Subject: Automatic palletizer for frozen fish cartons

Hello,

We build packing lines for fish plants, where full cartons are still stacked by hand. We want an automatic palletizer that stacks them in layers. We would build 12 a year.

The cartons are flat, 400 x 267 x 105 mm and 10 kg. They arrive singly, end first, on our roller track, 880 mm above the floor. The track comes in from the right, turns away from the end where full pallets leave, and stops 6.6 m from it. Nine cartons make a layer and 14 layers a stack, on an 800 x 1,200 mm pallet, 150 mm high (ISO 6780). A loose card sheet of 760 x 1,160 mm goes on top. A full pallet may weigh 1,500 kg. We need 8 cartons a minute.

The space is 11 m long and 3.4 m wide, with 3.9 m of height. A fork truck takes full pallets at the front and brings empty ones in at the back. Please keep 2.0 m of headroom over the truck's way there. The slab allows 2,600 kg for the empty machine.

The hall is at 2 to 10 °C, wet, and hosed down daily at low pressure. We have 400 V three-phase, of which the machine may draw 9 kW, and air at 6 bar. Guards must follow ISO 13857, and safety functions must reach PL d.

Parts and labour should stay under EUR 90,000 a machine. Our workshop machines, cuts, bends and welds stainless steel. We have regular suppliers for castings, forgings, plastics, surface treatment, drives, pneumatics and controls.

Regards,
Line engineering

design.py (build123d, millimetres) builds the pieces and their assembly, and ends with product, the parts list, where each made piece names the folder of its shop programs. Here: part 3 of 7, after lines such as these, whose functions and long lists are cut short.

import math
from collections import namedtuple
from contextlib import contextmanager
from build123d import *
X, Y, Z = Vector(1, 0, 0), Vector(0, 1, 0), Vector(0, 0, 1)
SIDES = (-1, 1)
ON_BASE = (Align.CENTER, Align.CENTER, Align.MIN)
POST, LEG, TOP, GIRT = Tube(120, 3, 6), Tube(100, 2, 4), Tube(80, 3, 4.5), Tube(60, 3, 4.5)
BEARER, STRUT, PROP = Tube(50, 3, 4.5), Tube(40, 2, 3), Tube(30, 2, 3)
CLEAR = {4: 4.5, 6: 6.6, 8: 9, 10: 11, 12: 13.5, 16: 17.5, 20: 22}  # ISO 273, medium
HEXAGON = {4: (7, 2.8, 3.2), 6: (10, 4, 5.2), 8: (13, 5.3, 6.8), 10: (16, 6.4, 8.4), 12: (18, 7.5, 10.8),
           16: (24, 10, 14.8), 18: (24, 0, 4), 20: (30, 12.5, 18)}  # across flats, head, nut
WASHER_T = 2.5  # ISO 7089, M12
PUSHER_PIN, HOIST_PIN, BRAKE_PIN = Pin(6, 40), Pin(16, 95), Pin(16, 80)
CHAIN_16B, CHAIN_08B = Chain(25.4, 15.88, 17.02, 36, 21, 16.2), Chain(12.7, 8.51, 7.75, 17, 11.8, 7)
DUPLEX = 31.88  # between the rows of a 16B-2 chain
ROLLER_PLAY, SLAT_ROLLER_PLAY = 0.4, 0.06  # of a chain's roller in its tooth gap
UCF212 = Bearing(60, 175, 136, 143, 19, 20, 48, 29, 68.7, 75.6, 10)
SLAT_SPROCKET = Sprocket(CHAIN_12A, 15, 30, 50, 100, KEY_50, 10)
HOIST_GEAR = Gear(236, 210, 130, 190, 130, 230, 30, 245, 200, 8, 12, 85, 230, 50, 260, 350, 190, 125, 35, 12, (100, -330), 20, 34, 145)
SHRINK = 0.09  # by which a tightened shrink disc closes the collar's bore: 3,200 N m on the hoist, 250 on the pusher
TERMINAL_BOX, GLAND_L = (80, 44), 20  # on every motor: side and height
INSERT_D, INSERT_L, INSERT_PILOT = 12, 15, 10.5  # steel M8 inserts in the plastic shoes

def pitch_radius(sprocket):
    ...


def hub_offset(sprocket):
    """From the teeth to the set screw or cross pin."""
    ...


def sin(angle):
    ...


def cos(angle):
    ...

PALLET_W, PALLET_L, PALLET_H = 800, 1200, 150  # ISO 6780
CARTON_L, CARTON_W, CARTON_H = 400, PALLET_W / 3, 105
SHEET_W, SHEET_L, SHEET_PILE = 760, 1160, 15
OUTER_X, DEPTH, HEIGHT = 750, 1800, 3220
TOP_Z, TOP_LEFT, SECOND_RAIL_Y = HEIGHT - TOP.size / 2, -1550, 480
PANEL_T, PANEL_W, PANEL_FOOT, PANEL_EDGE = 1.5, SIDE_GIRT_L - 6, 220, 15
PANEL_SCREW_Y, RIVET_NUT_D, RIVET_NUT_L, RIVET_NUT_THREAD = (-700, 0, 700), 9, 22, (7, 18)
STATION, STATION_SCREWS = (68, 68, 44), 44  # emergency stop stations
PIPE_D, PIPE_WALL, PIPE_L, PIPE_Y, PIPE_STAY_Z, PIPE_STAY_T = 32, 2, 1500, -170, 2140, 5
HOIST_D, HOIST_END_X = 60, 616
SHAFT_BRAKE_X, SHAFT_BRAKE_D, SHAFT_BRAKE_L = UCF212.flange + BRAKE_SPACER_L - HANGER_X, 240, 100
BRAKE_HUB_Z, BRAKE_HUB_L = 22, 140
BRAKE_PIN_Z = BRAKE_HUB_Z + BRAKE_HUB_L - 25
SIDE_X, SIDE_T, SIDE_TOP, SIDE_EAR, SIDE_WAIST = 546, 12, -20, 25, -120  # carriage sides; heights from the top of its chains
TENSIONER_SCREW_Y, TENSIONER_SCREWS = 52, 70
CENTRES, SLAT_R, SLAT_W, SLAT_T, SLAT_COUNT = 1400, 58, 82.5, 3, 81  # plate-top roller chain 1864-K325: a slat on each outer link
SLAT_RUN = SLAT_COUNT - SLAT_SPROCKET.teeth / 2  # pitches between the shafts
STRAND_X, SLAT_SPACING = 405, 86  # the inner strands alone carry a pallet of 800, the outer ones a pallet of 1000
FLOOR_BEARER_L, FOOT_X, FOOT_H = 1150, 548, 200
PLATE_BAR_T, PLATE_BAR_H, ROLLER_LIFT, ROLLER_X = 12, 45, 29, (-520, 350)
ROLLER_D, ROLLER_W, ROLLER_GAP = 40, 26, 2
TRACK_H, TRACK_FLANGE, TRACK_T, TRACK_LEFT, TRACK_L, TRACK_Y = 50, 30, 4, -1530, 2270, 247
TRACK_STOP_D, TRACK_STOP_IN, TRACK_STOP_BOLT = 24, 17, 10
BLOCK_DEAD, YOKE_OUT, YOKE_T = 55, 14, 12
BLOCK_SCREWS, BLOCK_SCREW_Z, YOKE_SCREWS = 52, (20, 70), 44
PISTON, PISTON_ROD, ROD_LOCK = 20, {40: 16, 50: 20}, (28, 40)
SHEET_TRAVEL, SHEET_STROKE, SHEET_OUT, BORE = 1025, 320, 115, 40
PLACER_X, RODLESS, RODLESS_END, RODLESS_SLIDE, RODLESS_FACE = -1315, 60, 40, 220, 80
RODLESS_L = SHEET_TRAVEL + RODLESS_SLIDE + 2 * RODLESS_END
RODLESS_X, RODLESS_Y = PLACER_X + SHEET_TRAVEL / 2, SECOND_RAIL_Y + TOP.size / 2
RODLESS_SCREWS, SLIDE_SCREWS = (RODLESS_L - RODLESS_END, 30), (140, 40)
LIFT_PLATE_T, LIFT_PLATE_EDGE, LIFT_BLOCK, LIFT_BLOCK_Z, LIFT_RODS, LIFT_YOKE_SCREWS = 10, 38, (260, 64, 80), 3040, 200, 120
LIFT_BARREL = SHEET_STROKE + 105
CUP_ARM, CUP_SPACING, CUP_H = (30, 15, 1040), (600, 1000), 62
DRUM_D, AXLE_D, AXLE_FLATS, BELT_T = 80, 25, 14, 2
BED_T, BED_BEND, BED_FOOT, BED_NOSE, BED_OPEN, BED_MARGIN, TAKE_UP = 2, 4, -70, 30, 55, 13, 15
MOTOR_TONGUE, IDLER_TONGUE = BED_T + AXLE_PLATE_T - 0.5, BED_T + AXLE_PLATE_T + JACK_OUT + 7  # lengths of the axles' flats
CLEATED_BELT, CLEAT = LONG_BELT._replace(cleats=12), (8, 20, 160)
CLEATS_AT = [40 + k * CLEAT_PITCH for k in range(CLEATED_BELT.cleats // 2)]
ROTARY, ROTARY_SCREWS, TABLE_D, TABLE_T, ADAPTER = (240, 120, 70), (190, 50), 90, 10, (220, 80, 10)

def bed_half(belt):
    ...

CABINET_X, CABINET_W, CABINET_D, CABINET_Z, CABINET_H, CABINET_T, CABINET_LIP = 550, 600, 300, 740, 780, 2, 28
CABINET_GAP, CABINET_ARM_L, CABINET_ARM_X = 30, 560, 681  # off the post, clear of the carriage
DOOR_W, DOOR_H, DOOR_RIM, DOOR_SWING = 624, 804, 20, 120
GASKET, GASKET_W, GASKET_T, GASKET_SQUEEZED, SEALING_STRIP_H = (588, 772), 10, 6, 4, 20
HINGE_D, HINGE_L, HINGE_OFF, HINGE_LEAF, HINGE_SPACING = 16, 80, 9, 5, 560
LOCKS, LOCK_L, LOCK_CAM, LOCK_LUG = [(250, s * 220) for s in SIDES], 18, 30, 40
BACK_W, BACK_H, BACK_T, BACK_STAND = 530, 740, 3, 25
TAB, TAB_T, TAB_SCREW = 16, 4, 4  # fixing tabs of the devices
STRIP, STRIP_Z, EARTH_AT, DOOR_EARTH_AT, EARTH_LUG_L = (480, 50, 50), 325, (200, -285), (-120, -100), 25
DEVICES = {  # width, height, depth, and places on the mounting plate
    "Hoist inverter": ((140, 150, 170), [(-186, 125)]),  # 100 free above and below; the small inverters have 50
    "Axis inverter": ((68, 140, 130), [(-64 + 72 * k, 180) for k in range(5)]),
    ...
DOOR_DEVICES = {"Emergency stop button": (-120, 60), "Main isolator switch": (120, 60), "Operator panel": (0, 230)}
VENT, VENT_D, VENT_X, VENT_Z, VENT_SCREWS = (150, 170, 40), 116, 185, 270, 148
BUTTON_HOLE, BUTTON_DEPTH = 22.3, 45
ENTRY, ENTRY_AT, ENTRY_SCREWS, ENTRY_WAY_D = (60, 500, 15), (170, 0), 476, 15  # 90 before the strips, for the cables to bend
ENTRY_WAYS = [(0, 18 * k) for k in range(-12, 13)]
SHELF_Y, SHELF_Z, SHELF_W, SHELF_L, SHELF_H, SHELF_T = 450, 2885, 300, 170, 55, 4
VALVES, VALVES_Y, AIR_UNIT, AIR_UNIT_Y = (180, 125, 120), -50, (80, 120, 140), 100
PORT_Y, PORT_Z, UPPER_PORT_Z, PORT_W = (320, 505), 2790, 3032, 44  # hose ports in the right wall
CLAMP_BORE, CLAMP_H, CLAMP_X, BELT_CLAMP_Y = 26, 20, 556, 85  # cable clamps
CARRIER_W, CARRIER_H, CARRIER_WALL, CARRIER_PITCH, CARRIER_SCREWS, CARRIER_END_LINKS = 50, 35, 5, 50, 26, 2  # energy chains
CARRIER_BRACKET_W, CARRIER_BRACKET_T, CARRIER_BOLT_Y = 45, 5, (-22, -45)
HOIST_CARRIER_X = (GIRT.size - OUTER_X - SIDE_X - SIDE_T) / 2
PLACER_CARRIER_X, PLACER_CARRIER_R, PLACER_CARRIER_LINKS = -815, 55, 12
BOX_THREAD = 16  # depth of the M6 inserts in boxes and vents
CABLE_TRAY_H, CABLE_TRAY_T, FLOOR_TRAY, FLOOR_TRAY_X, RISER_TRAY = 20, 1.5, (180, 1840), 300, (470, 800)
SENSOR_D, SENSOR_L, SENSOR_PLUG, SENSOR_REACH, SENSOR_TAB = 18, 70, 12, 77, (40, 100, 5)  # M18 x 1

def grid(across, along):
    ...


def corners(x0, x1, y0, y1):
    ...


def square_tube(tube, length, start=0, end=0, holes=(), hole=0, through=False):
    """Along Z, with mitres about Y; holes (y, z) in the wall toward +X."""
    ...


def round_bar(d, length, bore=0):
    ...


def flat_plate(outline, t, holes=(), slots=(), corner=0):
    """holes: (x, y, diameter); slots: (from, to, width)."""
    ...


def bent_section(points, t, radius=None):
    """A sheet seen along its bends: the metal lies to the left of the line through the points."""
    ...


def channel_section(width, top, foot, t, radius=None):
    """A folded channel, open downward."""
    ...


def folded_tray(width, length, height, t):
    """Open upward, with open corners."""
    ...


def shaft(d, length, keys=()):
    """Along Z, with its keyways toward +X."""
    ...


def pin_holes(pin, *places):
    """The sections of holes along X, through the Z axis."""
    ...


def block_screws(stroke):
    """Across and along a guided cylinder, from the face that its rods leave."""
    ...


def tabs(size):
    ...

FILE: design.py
def make_cabinet_shell():
    half, lip = CABINET_W / 2, CABINET_W / 2 - CABINET_LIP
    with BuildPart() as shell:
        extrude(bent_section([(CABINET_D, lip), (CABINET_D, half), (0, half), (0, -half), (CABINET_D, -half), (CABINET_D, -lip)], CABINET_T),
                CABINET_H, dir=Z)
        with Locations(*[Plane((VENT_X, half, CABINET_H / 2 + s * VENT_Z), X, Y) for s in SIDES]):
            Hole(VENT_D / 2, CABINET_T)
            with GridLocations(0, VENT_SCREWS, 1, 2):
                Hole(CLEAR[6] / 2, CABINET_T)
    return shell.part


def make_cabinet_end():
    with BuildPart() as end:
        with BuildSketch():
            with Locations((CABINET_D / 2, 0)):
                RectangleRounded(CABINET_D, CABINET_W, 4)
            with Locations(ENTRY_AT):
                RectangleRounded(ENTRY[0] - 20, ENTRY[1] - 50, 5, mode=Mode.SUBTRACT)
                with GridLocations(0, ENTRY_SCREWS, 1, 2):
                    Circle(CLEAR[6] / 2, mode=Mode.SUBTRACT)
        extrude(amount=CABINET_T)
    return end.part


def make_sealing_strip():
    half = CABINET_W / 2 - CABINET_LIP
    return flat_plate(corners(-half, half, -SEALING_STRIP_H / 2, SEALING_STRIP_H / 2), CABINET_T)


def make_cabinet_door():
    """Its outside lies on Z = 0, its top toward -Y."""
    with BuildPart() as door:
        add(folded_tray(DOOR_W, DOOR_H, DOOR_RIM, CABINET_T))
        with Locations(*[(u, -v) for u, v in (*DOOR_DEVICES.values(), *LOCKS)]):
            Hole(BUTTON_HOLE / 2)  # IEC 60947-5-1, 22 mm
    return door.part


def make_cabinet_arm():
    return square_tube(GIRT, CABINET_ARM_L)


def make_cabinet_standoff():
    return square_tube(STRUT, CABINET_GAP)


def make_mounting_plate():
    with BuildPart() as plate:
        extrude(Plane.XZ * channel_section(BACK_W, 0, -BACK_STAND, BACK_T), BACK_H / 2, both=True)
        with Locations(*[(u + x, v + y) for size, places in DEVICES.values() for u, v in places for x, y in tabs(size)]):
            Hole(TAB_SCREW / 2)
    return plate.part


def cable_tray(width, length):
    """Along Y, with slots for cable ties."""
    with BuildPart() as tray:
        extrude(Plane.XZ * channel_section(width, CABLE_TRAY_H, 0, CABLE_TRAY_T), length / 2, both=True)
        with BuildSketch():
            with GridLocations(70, 250, int(width / 70), int(length / 250)):
                SlotOverall(50, 10)
        extrude(amount=CABLE_TRAY_H, mode=Mode.SUBTRACT)
    return tray.part


def make_floor_cable_tray():
    return cable_tray(*FLOOR_TRAY)

def make_riser_cable_tray():
    return cable_tray(*RISER_TRAY)


def make_valve_shelf():
    with BuildPart() as shelf:
        extrude(Plane.YZ * channel_section(SHELF_W, 0, -SHELF_H, SHELF_T), SHELF_L / 2, both=True)
        with Locations(*[(x, y) for size, y in ((VALVES, VALVES_Y), (AIR_UNIT, AIR_UNIT_Y)) for _, x in tabs(size)]):
            Hole(TAB_SCREW / 2)
    return shelf.part


def make_sensor_tab():
    width, length, t = SENSOR_TAB
    return flat_plate(corners(-SENSOR_REACH, length - SENSOR_REACH, -width / 2, width / 2), t, [(0, 0, SENSOR_D)], corner=3)


def make_energy_chain_bracket():
    """An angle; the chain lies against Y = 0."""
    reach = -HOIST_CARRIER_X - SIDE_X - SIDE_T
    with BuildPart() as bracket:
        line = [(reach + CARRIER_W / 2, CARRIER_BRACKET_T), (0, CARRIER_BRACKET_T), (0, CARRIER_BOLT_Y[1] - 13)]
        extrude(bent_section(line, CARRIER_BRACKET_T), CARRIER_BRACKET_W / 2, both=True)
        with Locations(*[Plane((reach + s * CARRIER_SCREWS / 2, 0, 0), z_dir=Y) for s in SIDES]):
            Hole(6 / 2)
        with Locations(*[Plane((0, y, 0), z_dir=X) for y in CARRIER_BOLT_Y]):
            Hole(CLEAR[8] / 2)
    return bracket.part


def make_energy_chain_arm():
    """Stands on the lift plate and reaches over the placer rail; the chain lies on Z = 0."""
    back = RODLESS_Y + RODLESS_FACE + (LIFT_PLATE_T + CARRIER_BRACKET_T) / 2 - SECOND_RAIL_Y
    foot = TOP_Z + LIFT_PLATE_EDGE - HEIGHT - 2 * PLACER_CARRIER_R
    with BuildPart() as arm:
        extrude(Plane.YZ * bent_section([(back, foot), (back, 0), (-CARRIER_W / 2, 0)], CARRIER_BRACKET_T), CARRIER_BRACKET_W / 2, both=True)
        with GridLocations(0, CARRIER_SCREWS, 1, 2):
            Hole(6 / 2)
    return arm.part


# ================================================================ bought parts
def make_hex_bolt(d, length):
    with BuildPart() as bolt:
        with BuildSketch():
            RegularPolygon(HEXAGON[d][0] / 2, 6, major_radius=False)
        extrude(amount=HEXAGON[d][1])
        Cylinder(d / 2, length, align=(Align.CENTER, Align.CENTER, Align.MAX))
    return bolt.part


def socket_screw(half_section, key, top, deep):
    with BuildPart() as screw:
        with BuildSketch(Plane.XZ):
            Polygon(*half_section, align=None)
        revolve(axis=Axis.Z)
        with BuildSketch(Plane.XY.offset(top)):
            RegularPolygon(key / 2, 6, major_radius=False)
        extrude(amount=-deep, mode=Mode.SUBTRACT)
    return screw.part


def make_button_screw(d, length):
    rim, top, key = {4: (3.8, 2.2, 2.5), 6: (5.25, 3.3, 4)}[d]
    return socket_screw([(0, -length), (d / 2, -length), (d / 2, 0), (rim, 0), (rim, 0.8), (key / 2 + 0.8, top), (0, top)], key, top, d / 3)


def make_countersunk_screw(d, length):
    rim = 1.12 * d
    return socket_screw([(0, -length), (d / 2, -length), (d / 2, d / 2 - rim), (rim, 0), (0, 0)], d / 2 + 1, 0, 2.5)


def make_set_screw(d, length):
    return socket_screw([(0, -length), (d / 2 - 0.6, -length), (d / 2, 0.6 - length), (d / 2, 0), (0, 0)], d / 2, 0, 2.5)


def make_nut(d):
    with BuildPart() as nut:
        with BuildSketch():
            RegularPolygon(HEXAGON[d][0] / 2, 6, major_radius=False)
            Circle(d / 2, mode=Mode.SUBTRACT)
        extrude(amount=HEXAGON[d][2])
    return nut.part


def make_washer(d):
    return round_bar(2 * d, WASHER_T, d + 1)


def make_rivet_nut():
    """Flush on Z = 0; the collar that it forms behind the wall isn't drawn"""
    with BuildPart() as nut:
        Cylinder(RIVET_NUT_D / 2, RIVET_NUT_L, align=(Align.CENTER, Align.CENTER, Align.MAX))
        CounterBoreHole(6 / 2, 3.6, *RIVET_NUT_THREAD)
    return nut.part


def make_axle_washer():
    return round_bar(24, 2, 8.4)


def make_threaded_insert():
    return round_bar(INSERT_D, INSERT_L, 8)


def make_key(key):
    with BuildPart() as part:
        with BuildSketch():
            SlotOverall(key.length, key.width)
        extrude(amount=key.height)
    return part.part


def make_grooved_pin(pin):
    """Its three swaged grooves grip in a drilled hole; they aren't drawn"""
    return shaft(*pin)


def keyed_bore(bore, key):
    with BuildSketch() as sketch:
        Circle(bore / 2)
        Rectangle(bore / 2 + key.hub_depth, key.width, align=(Align.MIN, Align.CENTER))
    return sketch.sketch


def grub_hole(z, d):
    """The section of a set screw's thread, which runs from the axis toward +Y."""
    with BuildSketch(Plane((0, 0, z), z_dir=Y)) as sketch:
        Circle(d / 2)
    return sketch.sketch


def bearing_bolts(unit):
    return grid(unit.bolts, unit.bolts) if unit is UCF212 else [(s * unit.bolts / 2, 0) for s in SIDES]


def bearing_grub_z(unit):
    return unit.height - 0.75 * unit.grub


def make_bearing_housing(unit):
    """With the insert's outer ring; its back lies on Z = 0."""
    ear = (unit.length - unit.bolts) / 2
    lean = math.degrees(math.acos((unit.width / 2 - ear) / (unit.bolts / 2)))
    with BuildPart() as housing:
        with BuildSketch():
            if unit is UCF212:
                RectangleRounded(unit.length, unit.length, ear)
            else:
                big, small = Vector(cos(lean), sin(lean)) * unit.width / 2, Vector(unit.bolts / 2 + ear * cos(lean), ear * sin(lean))
                with BuildLine():
                    for s in SIDES:
                        ThreePointArc((s * small.X, -s * small.Y), (s * unit.length / 2, 0), small * s)
                        Line(small * s, big * s)
                        ThreePointArc(big * s, (0, s * unit.width / 2), (-s * big.X, s * big.Y))
                        Line((-s * big.X, s * big.Y), (-s * small.X, s * small.Y))
                make_face()
            with Locations(*bearing_bolts(unit)):
                Circle(unit.hole / 2, mode=Mode.SUBTRACT)
        extrude(amount=unit.flange, dir=Z)
        with Locations((0, 0, unit.flange)):
            Cone(unit.width / 2 - 1, unit.width / 2 - 5, unit.hub - unit.flange, align=ON_BASE)
        Hole(unit.ring / 2 + 0.05)
        with Locations((0, 0, unit.middle)):
            Cylinder(unit.ring / 2 + 5.05, 8.1, mode=Mode.SUBTRACT)  # ball race
    return housing.part


def make_bearing_ring(unit):
    with BuildPart() as ring:
        with Locations((0, 0, 2)):
            Cylinder(unit.ring / 2, unit.height - 2, align=ON_BASE)
        with Locations((0, 0, unit.middle)):
            Cylinder(unit.ring / 2 + 5, 8)  # the row of balls
        Hole(unit.bore / 2)
        extrude(grub_hole(bearing_grub_z(unit), unit.grub), unit.ring, mode=Mode.SUBTRACT)
    return ring.part


def toothed_disc(sprocket, play):
    """A tooth gap points along +X."""
    chain, r = sprocket.chain, pitch_radius(sprocket)
    seat, tip = chain.roller / 2 + play, r + 0.2 * chain.pitch
    with BuildSketch() as gap:
        with BuildLine():
            root, mouth = Vector(r - seat * sin(25), seat * cos(25)), Vector(cos(25), sin(25)) * chain.roller
            ThreePointArc(root, (r - seat, 0), (root.X, -root.Y))
            Polyline((root.X, -root.Y), (root.X + mouth.X, -root.Y - mouth.Y), root + mouth, root)
        make_face()
    with BuildSketch() as disc:
        Circle(tip)
        with PolarLocations(0, sprocket.teeth):
            add(gap.sketch, mode=Mode.SUBTRACT)
    return disc.sketch


def make_sprocket(sprocket):
    """The teeth lie about Z = 0, the hub toward +Z; a tooth gap and the keyway or pin point along +X."""
    chain, teeth = sprocket.chain, toothed_disc(sprocket, ROLLER_PLAY)
    with BuildPart() as wheel:
        with BuildSketch(*[Plane.XY.offset(k * DUPLEX) for k in range(sprocket.rows)]):
            add(teeth)
        extrude(amount=chain.tooth / 2, both=True)
        Cylinder(sprocket.hub / 2, sprocket.length - chain.tooth / 2, align=ON_BASE)
        if sprocket.pin:
            Hole(sprocket.bore / 2)
            extrude(pin_holes(sprocket.pin, hub_offset(sprocket)), sprocket.hub, both=True, mode=Mode.SUBTRACT)
        else:
            extrude(keyed_bore(sprocket.bore, sprocket.key), sprocket.length, both=True, mode=Mode.SUBTRACT)
            extrude(grub_hole(hub_offset(sprocket), sprocket.grub), sprocket.hub, mode=Mode.SUBTRACT)
    return wheel.part


def loop_point(step, run, teeth, r, length):
    """The point so many pitches clockwise from the top of the first wheel, on a loop round two equal wheels."""
    if step <= run:
        return Vector(step * length / run, r)
    if step <= run + teeth / 2:
        return Vector(length, 0) + Vector(0, r).rotate(Axis.Z, (run - step) * 360 / teeth)
    return Vector(length, 0) - loop_point(step - run - teeth / 2, run, teeth, r, length)


def make_roller_chain(sprocket, run):
    """A closed loop along X; inner and outer plates are drawn as one waisted band a side"""
    chain = sprocket.chain
    pins = [loop_point(k, run, sprocket.teeth, pitch_radius(sprocket), run * chain.pitch) for k in range(round(2 * run + sprocket.teeth))]
    for k, s in ((0, 1), (len(pins) // 2, -1)):
        pins[k] += X * s * ROLLER_PLAY  # the first roller on each wheel bears on its tooth
    pins.reverse()
    links = list(zip(pins, pins[1:] + pins[:1]))
    outline = ((0.2, 0.5), (0.5, 0.38), (0.8, 0.5)) if chain is CHAIN_16B else ()
    with BuildSketch() as band:
        for s, mode in ((1, Mode.ADD), (-1, Mode.SUBTRACT)):
            if outline:
                Polygon(*[p + (q - p) * u + (q - p).normalized().cross(Z) * s * v * chain.height for p, q in links for u, v in outline],
                        align=None, mode=mode)
            else:
                SlotCenterPoint((run * chain.pitch / 2, 0), (0, 0), 2 * pitch_radius(sprocket) + s * chain.height, mode=mode)
    rows = [k * DUPLEX for k in range(1 - sprocket.rows, 1)]
    levels = [rows[0] - chain.width / 2, *[z + s * chain.inner / 2 for z in rows for s in SIDES], chain.width / 2]
    with BuildPart() as loop:
        for low, high in zip(levels[::2], levels[1::2]):
            extrude(Plane.XY.offset(low) * band.sketch, high - low, dir=Z, clean=False)
        with BuildSketch(*[Plane.XY.offset(z - chain.inner / 2) for z in rows]):
            with Locations(*pins):
                RegularPolygon(chain.roller / 2, 6)  # rollers
        extrude(amount=chain.inner, clean=False)
    return loop.part


def make_slat_chain():
    """A closed loop along X: the roller chain inside, its slats outside; the link plates are drawn as one band a side"""
    chain, teeth, r = SLAT_SPROCKET.chain, SLAT_SPROCKET.teeth, pitch_radius(SLAT_SPROCKET)
    pins = [loop_point(k, SLAT_RUN, teeth, r, CENTRES) for k in range(2 * SLAT_COUNT)]
    joints = [loop_point(2 * k + 0.5, SLAT_RUN, teeth, SLAT_R, CENTRES) for k in range(SLAT_COUNT)]
    with BuildPart() as loop:
        with BuildSketch(Plane.XY.offset(-SLAT_W / 2)):
            SlotCenterPoint((CENTRES / 2, 0), (0, 0), 2 * SLAT_R)
            SlotCenterPoint((CENTRES / 2, 0), (0, 0), 2 * (SLAT_R - SLAT_T), mode=Mode.SUBTRACT)
            with Locations(*[Location(p, math.degrees(math.atan2(p.Y, p.X - min(max(p.X, 0), CENTRES)))) for p in joints]):
                Rectangle(4 * SLAT_T, 1.6, mode=Mode.SUBTRACT)
        extrude(amount=SLAT_W, dir=Z)
        with BuildSketch(Plane.XY.offset(-chain.width / 2), Plane.XY.offset(chain.inner / 2)):
            SlotCenterPoint((CENTRES / 2, 0), (0, 0), 2 * SLAT_R - SLAT_T)
            SlotCenterPoint((CENTRES / 2, 0), (0, 0), 2 * r - chain.height, mode=Mode.SUBTRACT)
        extrude(amount=(chain.width - chain.inner) / 2, dir=Z)
        with BuildSketch(Plane.XY.offset(-chain.inner / 2)):
            with Locations(*pins):
                Circle(chain.roller / 2)
        extrude(amount=chain.inner, clean=False)
    return loop.part


def make_slat_chain_sprocket():
    """Two toothed rims on one hub; the keyway points along +X, a tooth gap and the set screw along +Y."""
    sprocket, teeth = SLAT_SPROCKET, toothed_disc(SLAT_SPROCKET, SLAT_ROLLER_PLAY)
    with BuildPart() as wheel:
        with BuildSketch(*[Plane.XY.offset(s * SLAT_SPACING / 2) for s in SIDES]):
            add(teeth, rotation=90)
        extrude(amount=sprocket.chain.tooth / 2, both=True)
        Cylinder(sprocket.hub / 2, sprocket.length)
        extrude(keyed_bore(sprocket.bore, sprocket.key), sprocket.length, both=True, mode=Mode.SUBTRACT)
        extrude(grub_hole(0, sprocket.grub), sprocket.hub, mode=Mode.SUBTRACT)
    return wheel.part


def gear_screws(gear):
    angles = [(k + 0.5) * 360 / gear.bolts for k in range(gear.bolts)]
    return [(gear.circle / 2 * cos(a), gear.circle / 2 * sin(a)) for a in angles]


def make_gearbox(gear):
    """The hollow shaft turns about Z; the motor stands toward +X, below the shaft."""
    motor_seat = Plane((gear.neck, -gear.offset, 0), z_dir=-X)
    with BuildPart() as box:
        with BuildSketch() as side:
            Polygon(*corners(-gear.nose, gear.neck - 20, -gear.bottom, gear.top), align=None)
            fillet(side.vertices().group_by(Axis.X)[0], 0.55 * gear.nose)
            fillet(side.vertices().group_by(Axis.X)[-1], 14)
        extrude(amount=gear.body / 2, both=True)
        fillet(box.edges().group_by(Axis.Z)[0] + box.edges().group_by(Axis.Z)[-1], 6)
        Cylinder(gear.flange / 2, gear.width)
        with BuildSketch(motor_seat):
            Circle(gear.motor_d / 2)
        extrude(amount=28)
        Cylinder(gear.wheel / 2 + 3, 2.4 * gear.pinion + 0.2, mode=Mode.SUBTRACT)  # oil bath
        Hole(gear.sleeve / 2 + 0.05)
        with BuildSketch(motor_seat):
            Circle(gear.pinion / 2 + 2)
        extrude(amount=gear.neck - gear.sleeve / 2, mode=Mode.SUBTRACT)
        with Locations(*[(x, y, s * gear.width / 2) for x, y in gear_screws(gear) for s in SIDES]):
            Cylinder(gear.thread / 2, 5 * gear.thread, mode=Mode.SUBTRACT)
    return box.part


def make_gear_wheel(gear, bore, key=None):
    """The hollow shaft with its crown wheel, whose teeth aren't drawn; its collar has a set screw, or without a key a shrink disc."""
    with BuildPart() as wheel:
        with Locations((0, 0, -gear.width / 2)):
            Cylinder(gear.sleeve / 2, gear.width + gear.collar, align=ON_BASE)
        with Locations((0, 0, -1.2 * gear.pinion)):
            Cylinder(gear.wheel / 2, 0.7 * gear.pinion - 0.5, align=ON_BASE)
        with Locations((0, 0, 1.2 * gear.pinion - 5)):
            Cylinder(gear.sleeve / 2 + 8, 5, align=ON_BASE)  # bearing shoulder
        if key:
            extrude(keyed_bore(bore, key), gear.width, both=True, mode=Mode.SUBTRACT)
            extrude(grub_hole((gear.width + gear.collar) / 2, 10), gear.sleeve, mode=Mode.SUBTRACT)
        else:
            face, (flats, head, _) = Plane.XY.offset(gear.width / 2 + gear.collar), HEXAGON[gear.thread - 4]
            with BuildSketch(face):
                Circle(gear.disc / 2)
            extrude(amount=2 - gear.collar)
            with BuildSketch(face), PolarLocations((gear.disc + gear.sleeve) / 4, 8):
                RegularPolygon(flats / 2, 6, major_radius=False)
            extrude(amount=head)
            with Locations(Plane((0, 0, -gear.width / 2), z_dir=-Z)):
                CounterBoreHole((bore - SHRINK) / 2, bore / 2, gear.width)
    return wheel.part


def make_motor_stator(gear):
    """Finned frame with windings, end shields and terminal box, along Z from the gearbox."""
    r = gear.motor_d / 2
    with BuildPart() as stator:
        with BuildSketch():
            Circle(r - 9)
            with PolarLocations(r - 7, 24):
                Rectangle(12, 3)
        extrude(amount=gear.motor_l)
        with Locations((0, 0, 10), (0, 0, gear.motor_l - 10)):
            Cylinder(r, 20)
        with BuildSketch(Plane.YZ.offset(r - 25)):
            with Locations((0, gear.motor_l - TERMINAL_BOX[0] / 2 - 5)):
                RectangleRounded(TERMINAL_BOX[0], TERMINAL_BOX[0], 8)
        extrude(amount=25 + TERMINAL_BOX[1])
        with Locations((r + TERMINAL_BOX[1] / 2, 0, gear.motor_l - 5)):
            Cylinder(12, GLAND_L + 5, align=ON_BASE)  # cable gland
        with Locations((0, 0, gear.motor_l / 2)):
            Cylinder(gear.rotor_d / 2 + 0.4, 0.6 * gear.motor_l + 0.4, mode=Mode.SUBTRACT)
        Hole(gear.spindle / 2 + 0.05)
    return stator.part


def make_motor_rotor(gear):
    with BuildPart() as rotor:
        with Locations((0, 0, -5)):
            Cylinder(gear.spindle / 2, gear.motor_l + gear.cowl_l - 3, align=ON_BASE)
            Cylinder(gear.pinion / 2, gear.neck - gear.sleeve / 2 - 10, align=(Align.CENTER, Align.CENTER, Align.MAX))  # pinion
        with Locations((0, 0, gear.motor_l / 2)):
            Cylinder(gear.rotor_d / 2, 0.6 * gear.motor_l)
        with BuildSketch(Plane.XY.offset(gear.motor_l + gear.cowl_l - 28)):
            with PolarLocations(0, 3):
                Rectangle(gear.motor_d - 30, 3)  # fan
        extrude(amount=18)
    return rotor.part


def make_motor_brake(gear):
    return round_bar(0.72 * gear.motor_d, 0.4 * gear.cowl_l, gear.spindle + 0.4)


def make_motor_encoder(gear):
    return round_bar(58, 30, gear.spindle + 0.4)


def make_fan_cowl(gear):
    r = gear.motor_d / 2
    with BuildPart() as cowl:
        with BuildSketch(Plane.XZ) as section:
            Polygon((r - 1.5, 0), (r, 0), (r, gear.cowl_l), (0, gear.cowl_l), (0, gear.cowl_l - 1.5), (r - 1.5, gear.cowl_l - 1.5), align=None)
            fillet(section.vertices().sort_by_distance((r - 1.5, gear.cowl_l - 1.5))[0], 12.5)
            fillet(section.vertices().sort_by_distance((r, gear.cowl_l))[0], 14)
        revolve(axis=Axis.Z)
        with BuildSketch(Plane.XY.offset(gear.cowl_l)):
            with GridLocations(r / 6, 0, 7, 1):
                Rectangle(6, r)  # air inlet
        extrude(amount=-2, mode=Mode.SUBTRACT)
    return cowl.part


def make_shaft_brake_body():
    with BuildPart() as body:
        Cylinder(SHAFT_BRAKE_D / 2, SHAFT_BRAKE_L, align=ON_BASE)
        chamfer(body.edges().group_by(Axis.Z)[-1], 4)
        Hole(HOIST_GEAR.sleeve / 2 + 6)
        with Locations((0, 0, SHAFT_BRAKE_L / 2)):
            Cylinder(80, 41, mode=Mode.SUBTRACT)  # disc pack
        with Locations(*bearing_bolts(UCF212)):
            Hole(CLEAR[16] / 2)
    return body.part


def make_shaft_brake_hub():
    with BuildPart() as hub:
        with Locations((0, 0, BRAKE_HUB_Z)):
            Cylinder(HOIST_GEAR.sleeve / 2, BRAKE_HUB_L, align=ON_BASE)
        with Locations((0, 0, SHAFT_BRAKE_L / 2)):
            Cylinder(79, 40)
        Hole(HOIST_D / 2)
        extrude(pin_holes(BRAKE_PIN, BRAKE_PIN_Z), HOIST_GEAR.sleeve, both=True, mode=Mode.SUBTRACT)
    return hub.part


def make_chain_tensioner(width):
    """A sprung polyethylene pad in a box; the chain runs along Y through the origin."""
    edge = CHAIN_16B.height / 2
    with BuildPart() as box:
        with BuildSketch():
            with BuildLine():
                ThreePointArc((edge + 12, 55), (edge, 0), (edge + 12, -55))
                Polyline((edge + 12, -55), (34, -55), (34, -50), (72, -50), (72, 50), (34, 50), (34, 55), (edge + 12, 55))
            make_face()
            with Locations(*[(TENSIONER_SCREW_Y, s * TENSIONER_SCREWS / 2) for s in SIDES]):
                Circle(CLEAR[8] / 2, mode=Mode.SUBTRACT)
        extrude(amount=width, dir=Z)
    return box.part


def make_rubber_buffer(d, height, thread, stud):
    with BuildPart() as buffer:
        Cylinder(d / 2, height, align=ON_BASE)
        Cylinder(thread / 2, stud, align=(Align.CENTER, Align.CENTER, Align.MAX))
    return buffer.part


def make_track_stop():
    return round_bar(TRACK_STOP_D, TRACK_H - 2 * TRACK_T, CLEAR[TRACK_STOP_BOLT])


def make_levelling_foot():
    with BuildPart() as foot:
        with BuildSketch(Plane.XZ):
            Polygon((0, 0), (40, 0), (40, 4), (12, 12), (8, 12), (8, FOOT_H), (0, FOOT_H), align=None)
        revolve(axis=Axis.Z)
        with BuildSketch():
            SlotCenterPoint((30, 0), (56, 0), 36)  # lug for a floor anchor
            with Locations((56, 0)):
                Circle(CLEAR[12] / 2, mode=Mode.SUBTRACT)
        extrude(amount=4)
    return foot.part


def make_roller_stud():
    with BuildPart() as stud:
        with BuildSketch(Plane.XZ):
            Polygon((0, -PLATE_BAR_T), (6, -PLATE_BAR_T), (6, 0), (11, 0), (11, 4), (8, 4), (8, 22), (11, 22), (11, ROLLER_W), (0, ROLLER_W), align=None)
        revolve(axis=Axis.Z)
        with BuildSketch(Plane.XY.offset(ROLLER_W)):
            RegularPolygon(3, 6, major_radius=False)
        extrude(amount=-5, mode=Mode.SUBTRACT)
    return stud.part


def make_track_roller():
    top = ROLLER_GAP + ROLLER_W
    with BuildPart() as roller:
        with BuildSketch(Plane.XZ):
            Polygon((11.2, ROLLER_GAP), (ROLLER_D / 2, ROLLER_GAP), (ROLLER_D / 2, top - 2), (ROLLER_D / 2 - 2, top), (11.2, top),
                    (11.2, 21.95), (8.03, 21.95), (8.03, 4.05), (11.2, 4.05), align=None)
        revolve(axis=Axis.Z)
    return roller.part


def rod_lock(height):
    """The section of the clamping cartridge, on the free face of a guide block."""
    with BuildSketch(Plane((0, -height / 2, -ROD_LOCK[0] / 2 - 2), z_dir=-Y)) as cartridge:
        Circle(ROD_LOCK[0] / 2)
    return cartridge.sketch


def make_cylinder_block(size):
    """A guided cylinder's body; the rods leave toward +Z, and it is screwed on by its face toward +Y."""
    length = size.stroke + BLOCK_DEAD
    with BuildPart() as block:
        with BuildSketch():
            RectangleRounded(size.width, size.height, 4)
            with GridLocations(size.rods, 0, 2, 1):
                Circle(size.rod / 2 + 0.05, mode=Mode.SUBTRACT)
            with Locations((-18, -size.height / 2), (18, -size.height / 2)):
                Rectangle(5, 8, mode=Mode.SUBTRACT)  # reed switch slots
        extrude(amount=-length)
        if size.lock:
            extrude(rod_lock(size.height), ROD_LOCK[1])
        with Locations((0, 0, 15 - length)):
            Cylinder(size.bore / 2, size.stroke + PISTON, align=ON_BASE, mode=Mode.SUBTRACT)
            Cylinder(PISTON_ROD[size.bore] / 2 + 0.05, length, align=ON_BASE, mode=Mode.SUBTRACT)
        with Locations((0, 0, -length)):
            Cylinder(size.bore / 2, 6, mode=Mode.SUBTRACT)  # end cover
        with Locations(*[Plane((x, size.height / 2, z), z_dir=Y) for x, z in block_screws(size.stroke)]):
            Hole(8 / 2, 15)
    return block.part


def cylinder_slide(bore, piston_z, rods, rod_d, rod_l, screws, out=YOKE_OUT):
    """Piston, rods and yoke, drawn in."""
    with BuildPart() as slide:
        with BuildSketch(Plane.XY.offset(out)):
            RectangleRounded(rods + 28, 36, 4)
            with GridLocations(screws, 0, 2, 1):
                Circle(8 / 2, mode=Mode.SUBTRACT)
        extrude(amount=-YOKE_T)
        with BuildSketch(Plane.XY.offset(out - YOKE_T)):
            with GridLocations(rods, 0, 2, 1):
                Circle(rod_d / 2)
        extrude(amount=-rod_l)
        with Locations((0, 0, piston_z)):
            Cylinder(bore / 2 - 0.05, PISTON, align=ON_BASE)
            Cylinder(PISTON_ROD[bore] / 2, out - YOKE_T - piston_z, align=ON_BASE)
    return slide.part


def make_cylinder_slide(size):
    return cylinder_slide(size.bore, 15 - size.stroke - BLOCK_DEAD, size.rods, size.rod, size.stroke + BLOCK_DEAD + size.out - YOKE_OUT, YOKE_SCREWS,
                          size.out)


def rotary_pinion(play):
    """Half the section of a rotary actuator's output, inside its body."""
    with BuildSketch(Plane.XZ) as section:
        Polygon((0, 10 - play), (35 + play, 10 - play), (35 + play, 45), (TABLE_D / 2 + 5 + play, 45), (TABLE_D / 2 + 5 + play, 55 + play),
                (TABLE_D / 2 + play, 55 + play), (TABLE_D / 2 + play, ROTARY[2] + TABLE_T), (0, ROTARY[2] + TABLE_T), align=None)
    return section.sketch


def make_rotary_actuator():
    """Its back lies on Z = 0; the two racks aren't drawn."""
    with BuildPart() as body:
        with BuildSketch():
            RectangleRounded(*ROTARY[:2], 5)
        extrude(amount=ROTARY[2])
        with BuildSketch(Plane.YZ.offset(-ROTARY[0] / 2)):
            with Locations((-36, ROTARY[2] / 2), (36, ROTARY[2] / 2)):
                Circle(10)  # shock absorbers, which set the swing
        extrude(amount=-30)
        revolve(rotary_pinion(0.05), Axis.Z, mode=Mode.SUBTRACT)
        with Locations(*grid(*ROTARY_SCREWS)):
            Cylinder(8 / 2, 15, align=ON_BASE, mode=Mode.SUBTRACT)
    return body.part


def make_rotary_table():
    with BuildPart() as table:
        revolve(rotary_pinion(0), Axis.Z)
        with Locations(*[(x, y, ROTARY[2] + TABLE_T) for x, y in grid(YOKE_SCREWS, YOKE_SCREWS)]):
            Hole(8 / 2, 15)
    return table.part


def make_lift_cylinder_body():
    """An ISO 15552 barrel on its guide block; the rods leave toward +Z."""
    with BuildPart() as body:
        with BuildSketch():
            RectangleRounded(*LIFT_BLOCK[:2], 8)
            with GridLocations(LIFT_RODS, 0, 2, 1):
                Circle(8.05, mode=Mode.SUBTRACT)
        extrude(amount=-LIFT_BLOCK[2])
        extrude(rod_lock(LIFT_BLOCK[1]), ROD_LOCK[1])
        with BuildSketch():
            RectangleRounded(51, 51, 8)
        extrude(amount=-LIFT_BARREL)
        with BuildSketch(Plane.XY.offset(-LIFT_BARREL)):
            RectangleRounded(54, 54, 5)
        extrude(amount=33)
        with Locations((0, 0, 33 - LIFT_BARREL)):
            Cylinder(BORE / 2, SHEET_STROKE + PISTON, align=ON_BASE, mode=Mode.SUBTRACT)
            Cylinder(8.05, LIFT_BARREL, align=ON_BASE, mode=Mode.SUBTRACT)
        with Locations(*[Plane((x, LIFT_BLOCK[1] / 2, z - LIFT_BLOCK[2] / 2), z_dir=Y) for x, z in grid(*SLIDE_SCREWS)]):
            Hole(8 / 2, 15)
    return body.part


def make_lift_cylinder_slide():
    return cylinder_slide(BORE, 33 - LIFT_BARREL, LIFT_RODS, 16, SHEET_STROKE + LIFT_BLOCK[2] + 10, LIFT_YOKE_SCREWS)


def rodless_rail(play):
    with BuildSketch(Plane.YZ) as rail:
        Polygon((-10 - play, RODLESS - 12), (10 + play, RODLESS - 12), (16 + play, RODLESS + play), (-16 - play, RODLESS + play), align=None)
    return rail.sketch


def make_rodless_barrel():
    """Along X, its back on Z = 0, with a dovetail guide for the slide."""
    with BuildPart() as barrel:
        Box(RODLESS_L, RODLESS - 4, RODLESS - 10, align=ON_BASE)
        extrude(rodless_rail(0), RODLESS_L / 2, both=True)
        with GridLocations(RODLESS_SCREWS[0], 0, 2, 1):
            Box(RODLESS_END, RODLESS, RODLESS + 12, align=ON_BASE)
        with BuildSketch(Plane.YZ):
            with Locations((0, (RODLESS - 10) / 2)):
                Circle(BORE / 2)
        extrude(amount=RODLESS_L / 2 - RODLESS_END, both=True, mode=Mode.SUBTRACT)
        with Locations(*grid(*RODLESS_SCREWS)):
            Cylinder(8 / 2, 24, align=ON_BASE, mode=Mode.SUBTRACT)
    return barrel.part


def make_rodless_slide():
    with BuildPart() as slide:
        with Locations((0, 0, RODLESS - 9)):
            Box(RODLESS_SLIDE, RODLESS + 10, RODLESS_FACE - RODLESS + 9, align=ON_BASE)
        extrude(rodless_rail(0.1), RODLESS_SLIDE, both=True, mode=Mode.SUBTRACT)
        with Locations(*[(x, y, RODLESS_FACE) for x, y in grid(*SLIDE_SCREWS)]):
            Hole(8 / 2, 15)
    return slide.part


def make_suction_cup():
    """Hangs down from its M10 stud."""
    bellows = [(r, z - CUP_H) for r, z in ((0, 4), (18, 0), (20, 0), (12, 8), (19, 14), (12, 20), (19, 26), (9, 33))]
    with BuildPart() as cup:
        with BuildSketch(Plane.XZ):
            Polygon(*bellows, (9, 0), (5, 0), (5, CUP_ARM[1]), (0, CUP_ARM[1]), align=None)
        revolve(axis=Axis.Z)
    return cup.part


def axle_half(belt):
    return bed_half(belt) - BED_T


def make_drum_axle(belt, motor):
    """The standing axle with flats at both ends; a motor's carries stator and gears, and ends in a cable gland."""
    tongue = MOTOR_TONGUE if motor else IDLER_TONGUE
    with BuildPart() as axle:
        Cylinder(AXLE_D / 2, 2 * (axle_half(belt) + tongue))
        with Locations(*[(0, y, z) for y, z in grid(AXLE_FLATS + 10, 2 * axle_half(belt) + tongue)]):
            Box(AXLE_D, 10, tongue, mode=Mode.SUBTRACT)
        Cylinder(DRUM_D / 2 - 4 if motor else AXLE_D / 2 + 3.5, belt.width - 30)
        if motor:
            with Locations((0, 0, axle_half(belt))):
                Cylinder(12 / 2, GLAND_L, align=ON_BASE)
            with Locations((0, 0, -axle_half(belt))):
                Cylinder(8 / 2, 40, mode=Mode.SUBTRACT)
    return axle.part


def make_drum_shell(belt):
    with BuildPart() as shell:
        Cylinder(DRUM_D / 2, belt.width + 10)
        Cylinder(DRUM_D / 2 - 3, belt.width - 29.8, mode=Mode.SUBTRACT)
        Hole(AXLE_D / 2 + 0.05)
    return shell.part


def make_carton_belt(belt):
    with BuildPart() as loop:
        with BuildSketch():
            SlotCenterPoint((belt.centres / 2, 0), (0, 0), DRUM_D + 2 * BELT_T)
            SlotCenterPoint((belt.centres / 2, 0), (0, 0), DRUM_D, mode=Mode.SUBTRACT)
        extrude(amount=belt.width / 2, both=True)
        if belt.cleats:
            level = DRUM_D / 2 + BELT_T + CLEAT[1] / 2
            with Locations(*[place for x in CLEATS_AT for place in ((x, level), (belt.centres - x, -level))]):
                Box(*CLEAT)
    return loop.part


def make_device(size):
    """A control device with a fixing tab and a terminal step at each end."""
    width, height, depth = size
    with BuildPart() as device:
        Box(width, height, 0.7 * depth, align=ON_BASE)
        Box(width, 0.7 * height, depth, align=ON_BASE)
        Box(min(width, 40), height + 2 * TAB, TAB_T, align=ON_BASE)
        with Locations((0, 0, depth)):
            with GridLocations(18, 0, max(int(width / 18) - 1, 1), 1):
                Box(2, height, 4, mode=Mode.SUBTRACT)
        with Locations(*tabs(size)):
            Hole(CLEAR[TAB_SCREW] / 2)
    return device.part


def make_field_box(size, screws):
    """A sealed box or bar, screwed on from behind."""
    with BuildPart() as box:
        with BuildSketch():
            RectangleRounded(size[0], size[1], 6)
        extrude(amount=size[2])
        chamfer(box.edges().group_by(Axis.Z)[-1], 3)
        with GridLocations(0, screws, 1, 2):
            Cylinder(6 / 2, BOX_THREAD, align=ON_BASE, mode=Mode.SUBTRACT)
    return box.part


def make_light_curtain(bar):
    with BuildPart() as curtain:
        add(make_field_box((bar.width, bar.length, bar.width), bar.screws))
        with Locations((0, 0, bar.width)):
            Box(bar.width / 2, bar.length - 30, 2, mode=Mode.SUBTRACT)  # window
        with GridLocations(0, bar.length - 12, 1, 2):
            Box(bar.width + 2, 12, bar.width + 1, align=ON_BASE)  # end caps
    return curtain.part


def make_stop_station():
    with BuildPart() as station:
        add(make_field_box(STATION, STATION_SCREWS))
        with BuildSketch(Plane.XZ):
            with Locations((0, STATION[2])):
                Polygon((0, 0), (15, 0), (15, 8), (11, 8), (11, 15), (20, 17), (20, 26), (14, 32), (0, 32), align=None)
        revolve(axis=Axis.Z)
    return station.part


def make_energy_chain(links):
    """Straight links along Z; the first lies about the origin, and is screwed on by its floor, on Y = 0."""
    middles = [k * CARRIER_PITCH for k in range(links)]
    with BuildPart() as chain:
        with BuildSketch(Plane.XY.offset(-CARRIER_PITCH / 2)):
            with Locations((0, CARRIER_H / 2)):
                Rectangle(CARRIER_W, CARRIER_H)
                Rectangle(CARRIER_W - 2 * CARRIER_WALL, CARRIER_H - 2 * CARRIER_WALL, mode=Mode.SUBTRACT)
        extrude(amount=links * CARRIER_PITCH)
        with Locations((0, CARRIER_H, 0), *[(0, y, z + CARRIER_PITCH / 2) for z in middles for y in (0, CARRIER_H)]):
            Box(CARRIER_W - 2 * CARRIER_WALL, CARRIER_H / 2, 0.6 * CARRIER_PITCH, mode=Mode.SUBTRACT)  # between the crossbars
        with Locations(*[Plane((s * CARRIER_SCREWS / 2, 0, 0), z_dir=Y) for s in SIDES]):
            Hole(CLEAR[6] / 2)
    return chain.part


def make_vent(fan):
    """A louvred filter; the inlet's has a fan behind it."""
    with BuildPart() as vent:
        add(make_field_box(VENT, VENT_SCREWS))
        Cylinder(VENT_D / 2, VENT[2] - 5, align=ON_BASE, mode=Mode.SUBTRACT)
        with BuildSketch(Plane.XY.offset(VENT[2])):
            with GridLocations(0, 14, 1, 8):
                Rectangle(VENT_D, 10)
        extrude(amount=-6, mode=Mode.SUBTRACT)
        if fan:
            with BuildSketch(Plane.XY.offset(5)):
                Circle(22)
                with PolarLocations(0, 3):
                    Rectangle(VENT_D - 4, 2)
            extrude(amount=VENT[2] - 10)
    return vent.part


def make_cable_grommet():
    bore = PIPE_D / 2 - PIPE_WALL
    with BuildPart() as grommet:
        with BuildSketch(Plane.XZ):
            Polygon((7.5, -15), (bore - 0.5, -15), (bore + 0.5, -9), (bore, -9), (bore, 0), (18, 0), (18, 4), (7.5, 4), align=None)
        revolve(axis=Axis.Z)
    return grommet.part


def make_port_grommet():
    """An edging strip, closed round a hose port; the wall lies on Z = 0."""
    length = PORT_Y[1] - PORT_Y[0]
    with BuildPart() as grommet:
        with BuildSketch(Plane.XY.offset(-2), Plane.XY.offset(PANEL_T)):
            SlotCenterToCenter(length, PORT_W + 6)
        extrude(amount=2)
        with BuildSketch():
            SlotCenterToCenter(length, PORT_W)
        extrude(amount=PANEL_T)
        with BuildSketch():
            SlotCenterToCenter(length, PORT_W - 6)
        extrude(amount=5, both=True, mode=Mode.SUBTRACT)
    return grommet.part


def make_cable_clamp():
    """On its weld foot; the cables run along X."""
    with BuildPart() as clamp:
        with BuildSketch(Plane.YZ):
            Rectangle(14, CLAMP_H, align=(Align.CENTER, Align.MIN))
            with Locations((0, CLAMP_H)):
                Circle(CLAMP_BORE / 2 + 3)
                Circle(CLAMP_BORE / 2, mode=Mode.SUBTRACT)
        extrude(amount=10, both=True)
    return clamp.part


def make_door_gasket():
    with BuildPart() as gasket:
        with BuildSketch():
            RectangleRounded(*GASKET, 4)
            RectangleRounded(GASKET[0] - 2 * GASKET_W, GASKET[1] - 2 * GASKET_W, 2, mode=Mode.SUBTRACT)
        extrude(amount=GASKET_T)
    return gasket.part

def make_hinge_base():
    """Two knuckles along Z; the cabinet's wall lies toward +X, the door toward +Y."""
    reach = (DOOR_W - CABINET_W) / 2 + HINGE_OFF
    with BuildPart() as base:
        with BuildSketch():
            Circle(HINGE_D / 2)
            Polygon((0, -5.5), (reach - 4, -22), (reach, -22), (reach, -2), (0, -2), align=None)
            Polygon(*corners(-4, HINGE_OFF - HINGE_LEAF, 2, 14), align=None, rotation=DOOR_SWING)  # stop
            Circle(HINGE_D / 4, mode=Mode.SUBTRACT)
        extrude(amount=HINGE_L / 2, both=True)
        with BuildSketch():
            Circle(HINGE_D / 2 + 0.5)
            Polygon(*corners(-HINGE_D, 0, -HINGE_D, HINGE_D), align=None)
        extrude(amount=HINGE_L / 4 + 0.1, both=True, mode=Mode.SUBTRACT)
    return base.part


def make_hinge_leaf():
    with BuildPart() as leaf:
        with BuildSketch():
            Circle(HINGE_D / 2)
            Polygon(*corners(HINGE_OFF - HINGE_LEAF, HINGE_OFF, 1, 14), align=None)
            Circle(HINGE_D / 4 + 0.05, mode=Mode.SUBTRACT)
        extrude(amount=HINGE_L / 4, both=True)
        with BuildSketch():
            Polygon(*corners(HINGE_OFF - HINGE_LEAF, HINGE_OFF, HINGE_D / 2 + 0.5, 24), align=None)
        extrude(amount=HINGE_L / 2, both=True)
    return leaf.part


def make_hinge_pin():
    with BuildPart() as pin:
        Cylinder(HINGE_D / 4, HINGE_L)
        with Locations((0, 0, -HINGE_L / 2 - 3)):
            Cylinder(HINGE_D / 2 - 2, 3, align=ON_BASE)
    return pin.part


def make_lock_housing():
    with BuildPart() as housing:
        with BuildSketch(Plane.XZ):
            Polygon((6.05, -LOCK_L), (11, -LOCK_L), (11, 0), (14, 0), (13, 4), (9.05, 4), (9.05, -6), (6.05, -6), align=None)
        revolve(axis=Axis.Z)
        with BuildSketch(Plane.XZ):
            Polygon(*corners(8, 10.2, -6, -2.9), align=None)
        revolve(axis=Axis.Z, revolution_arc=LOCK_LUG + 90, mode=Mode.SUBTRACT)
    return housing.part


def make_lock_insert():
    with BuildPart() as insert:
        with BuildSketch(Plane.XZ):
            Polygon((0, -LOCK_L - 0.1), (6, -LOCK_L - 0.1), (6, -6), (9, -6), (9, -3), (0, -3), align=None)
        revolve(axis=Axis.Z)
        with BuildSketch(Plane.XZ):
            Polygon(*corners(8, 10.1, -6, -3), align=None)
        revolve(axis=Axis.Z, revolution_arc=LOCK_LUG)
        Box(8, 8, 7)
    return insert.part


def make_lock_cam():
    """Cranked; it points along +X, and the ramps on its nose draw the door in."""
    with BuildPart() as cam:
        with BuildSketch(Plane.XZ):
            back, nose = -LOCK_L - 0.1, -2 * CABINET_T - GASKET_SQUEEZED
            Polygon((-10, back - 4), (17, back - 4), (23, nose - 4), (LOCK_CAM, nose - 4), (LOCK_CAM, nose), (20, nose), (14, back), (-10, back), align=None)
        extrude(amount=9, both=True)
        with BuildSketch(Plane.YZ):
            for s in SIDES:
                Polygon(*[(s * 3, nose), (s * 9, nose - 3), (s * 9, nose)][::s], align=None)
        extrude(amount=LOCK_CAM, mode=Mode.SUBTRACT)
    return cam.part


def make_earth_stud():
    with BuildPart() as stud:
        Cylinder(6, 2, align=ON_BASE)
        Cylinder(6 / 2, 12, align=ON_BASE)
    return stud.part


def make_toothed_washer():
    return round_bar(11, 1, 6.4)


def make_cable_entry():
    with BuildPart() as plate:
        with BuildSketch():
            RectangleRounded(ENTRY[0], ENTRY[1], 8)
            with GridLocations(0, ENTRY_SCREWS, 1, 2):
                Circle(6 / 2, mode=Mode.SUBTRACT)
            with Locations(*ENTRY_WAYS):
                Circle(ENTRY_WAY_D / 2, mode=Mode.SUBTRACT)
        extrude(amount=ENTRY[2])
    return plate.part


def make_earth_lug():
    with BuildPart() as lug:
        with BuildSketch():
            SlotCenterPoint((-5, 0), (0, 0), 12)
            Circle(CLEAR[6] / 2, mode=Mode.SUBTRACT)
        extrude(amount=1)
        with Locations((6 - EARTH_LUG_L, 0)):
            Box(12, 7, 7, align=ON_BASE)
    return lug.part


def make_stop_button():
    with BuildPart() as button:
        with BuildSketch(Plane.XZ):
            Polygon((0, -BUTTON_DEPTH), (11, -BUTTON_DEPTH), (11, 0), (15, 0), (15, 11), (11, 11), (11, 20), (20, 22), (20, 32), (14, 39), (0, 39),
                    align=None)
        revolve(axis=Axis.Z)
    return button.part


def make_isolator():
    with BuildPart() as switch:
        Cylinder(11, BUTTON_DEPTH, align=(Align.CENTER, Align.CENTER, Align.MAX))
        Box(64, 64, 8, align=ON_BASE)
        Cylinder(24, 18, align=ON_BASE)
        Box(12, 56, 34, align=ON_BASE)
    return switch.part


def make_operator_panel():
    with BuildPart() as panel:
        with BuildSketch():
            RectangleRounded(163, 129, 8)
        extrude(amount=18)
        with Locations((0, 0, 18)):
            Box(116, 87, 2, mode=Mode.SUBTRACT)  # screen
        Cylinder(11, BUTTON_DEPTH, align=(Align.CENTER, Align.CENTER, Align.MAX))
    return panel.part


def make_panel_nut():
    with BuildPart() as nut:
        with BuildSketch():
            RegularPolygon(15, 6, major_radius=False)
            Circle(11, mode=Mode.SUBTRACT)
        extrude(amount=6)
    return nut.part


def make_sensor():
    """Looks along -Z from the origin; the M12 plug is at the other end."""
    with BuildPart() as sensor:
        Cylinder(SENSOR_D / 2, SENSOR_L, align=ON_BASE)
        Cylinder(6, SENSOR_L + SENSOR_PLUG, align=ON_BASE)
    return sensor.part


# ================================================================ what it works on
def make_pallet():
    with BuildPart() as pallet:
        with BuildSketch():
            RectangleRounded(PALLET_W, PALLET_L, 20)
        extrude(amount=PALLET_H)
        with BuildSketch(Plane.XZ):
            with GridLocations(372.5, 0, 2, 1):
                RectangleRounded(227.5, 210, 18)  # fork tunnels between the three runners
            with Locations((0, PALLET_H)):
                with GridLocations(160, 0, 4, 1):
                    Rectangle(45, 24)
        extrude(amount=PALLET_L, both=True, mode=Mode.SUBTRACT)
        with BuildSketch(Plane.YZ):
            with Locations((-264, 65), (264, 65)):
                RectangleRounded(382, 80, 18)
        extrude(amount=PALLET_W, both=True, mode=Mode.SUBTRACT)
    return pallet.part


def cartons(places):
    """Cartons side by side: (x, y, size along X, size along Y)."""
    with BuildPart() as lot:
        for x, y, across, along in places:
            with BuildPart():
                with Locations((x, y)):
                    carton = Box(across, along, CARTON_H, align=ON_BASE)
                chamfer(carton.edges(), 3)
    return lot.part


def make_carton():
    return cartons([(0, 0, CARTON_L, CARTON_W)])


def lengthwise_row(y):
    return [(k * CARTON_W, y, CARTON_W, CARTON_L) for k in (-1, 0, 1)]


def make_carton_row():
    return cartons(lengthwise_row(0))


def make_carton_layer():
    """A row of three lengthwise, then three rows of two crosswise."""
    first = lengthwise_row((CARTON_L - PALLET_L) / 2)
    return cartons(first + [(s * CARTON_L / 2, PALLET_L / 2 - (k + 0.5) * CARTON_W, CARTON_L, CARTON_W) for s in SIDES for k in range(3)])


def make_slip_sheets():
    with BuildPart() as pile:
        Box(SHEET_W, SHEET_L, SHEET_PILE, align=ON_BASE)
    return pile.part


# ================================================================ fitting: each copy's place, body, joins and way in
PLACES, BODIES, ORDER, GROUPS = {}, {"frame": []}, [], []
JOINS, JOINTS, COUPLES, STOPS, DRIVES, MOUNTED, CABLES = [], [], [], [], [], [], []
OUTLETS = {}  # where a cable meets a motor or sensor
bench, carrier = [ORDER], ["frame"]


def at(x, y, z, up=Z, along=None):
    """A place with the piece's Z along up and its X along along."""
    if along is None:
        along = Y if abs(up.X) > 0.9 else X
    return Location(Plane((x, y, z), x_dir=along, z_dir=up))


def wall(x0, x1, y, z, way=1):
    """A place for a flat piece that stands between x0 and x1, with its X along Y (or against it) and its Y up."""
    return at(min(x0, x1) if way > 0 else max(x0, x1), y, z, X * way, Y * way)


def heading(place, axis=Z):
    return (place * Pos(axis)).position - place.position


def numbers(vector):
    return [round(v, 4) + 0 for v in vector]


def approach(way, travel):
    """way: a direction, a list of moves from the place outward, or how it is closed in place."""
    if isinstance(way, str):
        return {"in_place": way}
    return {"path": [numbers(move) for move in way]} if isinstance(way, list) else {"from": numbers(way), "travel": travel}


def enter(piece, place, body=None):
    PLACES.setdefault(piece, []).append(place)
    name = f"{piece}-{len(PLACES[piece])}"
    BODIES.setdefault(body or carrier[-1], []).append(name)
    return name


def put_all(piece, places, way=None, travel=100):
    """Copies that go in side by side, from their own +Z unless a way is given."""
    names = [enter(piece, place) for place in places]
    bench[-1].append({"put": names, **(approach(heading(places[0]) if way is None else way, travel) if bench[-1] else {})})
    return names


def put(piece, place, way=None, travel=100, weld=()):
    name = put_all(piece, [place], way, travel)[0]
    JOINS.extend([name, other, "weld"] for other in weld)  # TIG; stainless seams are pickled with paste
    return name


def put_unit(parts, way, travel):
    """The parts (piece, place, body) of one bought unit."""
    names = [enter(*part) for part in parts]
    bench[-1].append({"put": names, **(approach(way, travel) if bench[-1] else {})})
    return names


def screws(kind, d, length, places, way=None):
    return put_all(f"{kind} M{d}x{length}", places, way, length + 5)


def nuts(d, places, *then):
    put_all(f"Nut M{d}", places, [heading(places[0]) * 2 * d, *then])


def bolt_bearings(unit, housings, d, length, travel, *then, through=0):
    """Into tapped holes, or through slots in a plate so thick into washers and nuts; the oval units have washers under the heads."""
    for housing in housings:
        seats, way = [housing * Pos(u, v, unit.flange) for u, v in bearing_bolts(unit)], [heading(housing) * travel, *then]
        if unit is not UCF212:
            put_all(f"Washer M{d}", seats, way)
            seats = [seat * Pos(0, 0, WASHER_T) for seat in seats]
        screws("Bolt", d, length, seats, way)
        if through:
            backs = [housing * at(u, v, -through, -Z) for u, v in bearing_bolts(unit)]
            put_all(f"Washer M{d}", backs, [heading(backs[0]) * 2 * d, *then])
            nuts(d, [back * Pos(0, 0, WASHER_T) for back in backs], *then)


def bolt_from_behind(unit, housings, length, t, *then):
    """Through slots in a wall so thick, with washers and nuts on the bearing."""
    for housing in housings:
        screws("Bolt", 12, length, [housing * at(u, v, -t, -Z) for u, v in bearing_bolts(unit)], [heading(housing) * (-length - 3), *then])
        for piece, z in (("Washer M12", unit.flange), ("Nut M12", unit.flange + WASHER_T)):
            put_all(piece, [housing * Pos(u, v, z) for u, v in bearing_bolts(unit)], [heading(housing) * (length - t + 0.5 - z), then[0]])


@contextmanager
def aside(name, way, travel=0):
    """What is put inside is built on the bench first."""
    GROUPS.append(name)
    if GROUPS.count(name) > 1:
        name += f" {GROUPS.count(name)}"
    bench.append([])
    yield
    steps = bench.pop()
    bench[-1] += [{"group": name, "steps": steps}, {"put": ["@" + name], **approach(way, travel)}]


@contextmanager
def on(body):
    carrier.append(body)
    yield
    carrier.pop()


def hinge(name, place, **words):
    JOINTS.append({"name": name, "type": "hinge", "on": carrier[-1], "moves": name, "at": numbers(place.position), "axis": numbers(heading(place)),
                   **words})
    return name


def slide(name, point, axis, low, high, **words):
    JOINTS.append({"name": name, "type": "slide", "on": carrier[-1], "moves": name, "at": numbers(point), "axis": numbers(axis), "range": [low, high],
                   **words})
    return name


def drive(joint, by, rated, peak, speed, brake=False):
    DRIVES.append({"joint": joint, "by": by, "rated": rated, "peak": peak, "speed": speed, "brake": brake})


def chained(follows, driver, between, chain, **words):
    COUPLES.append({"follows": follows, "drive": driver, "between": between, "belt": chain, **words})


def stop(joint, value, *between):
    STOPS.append({"joint": joint, "at": value, "between": list(between)})


FLIP = Rot(180, 0, 0)
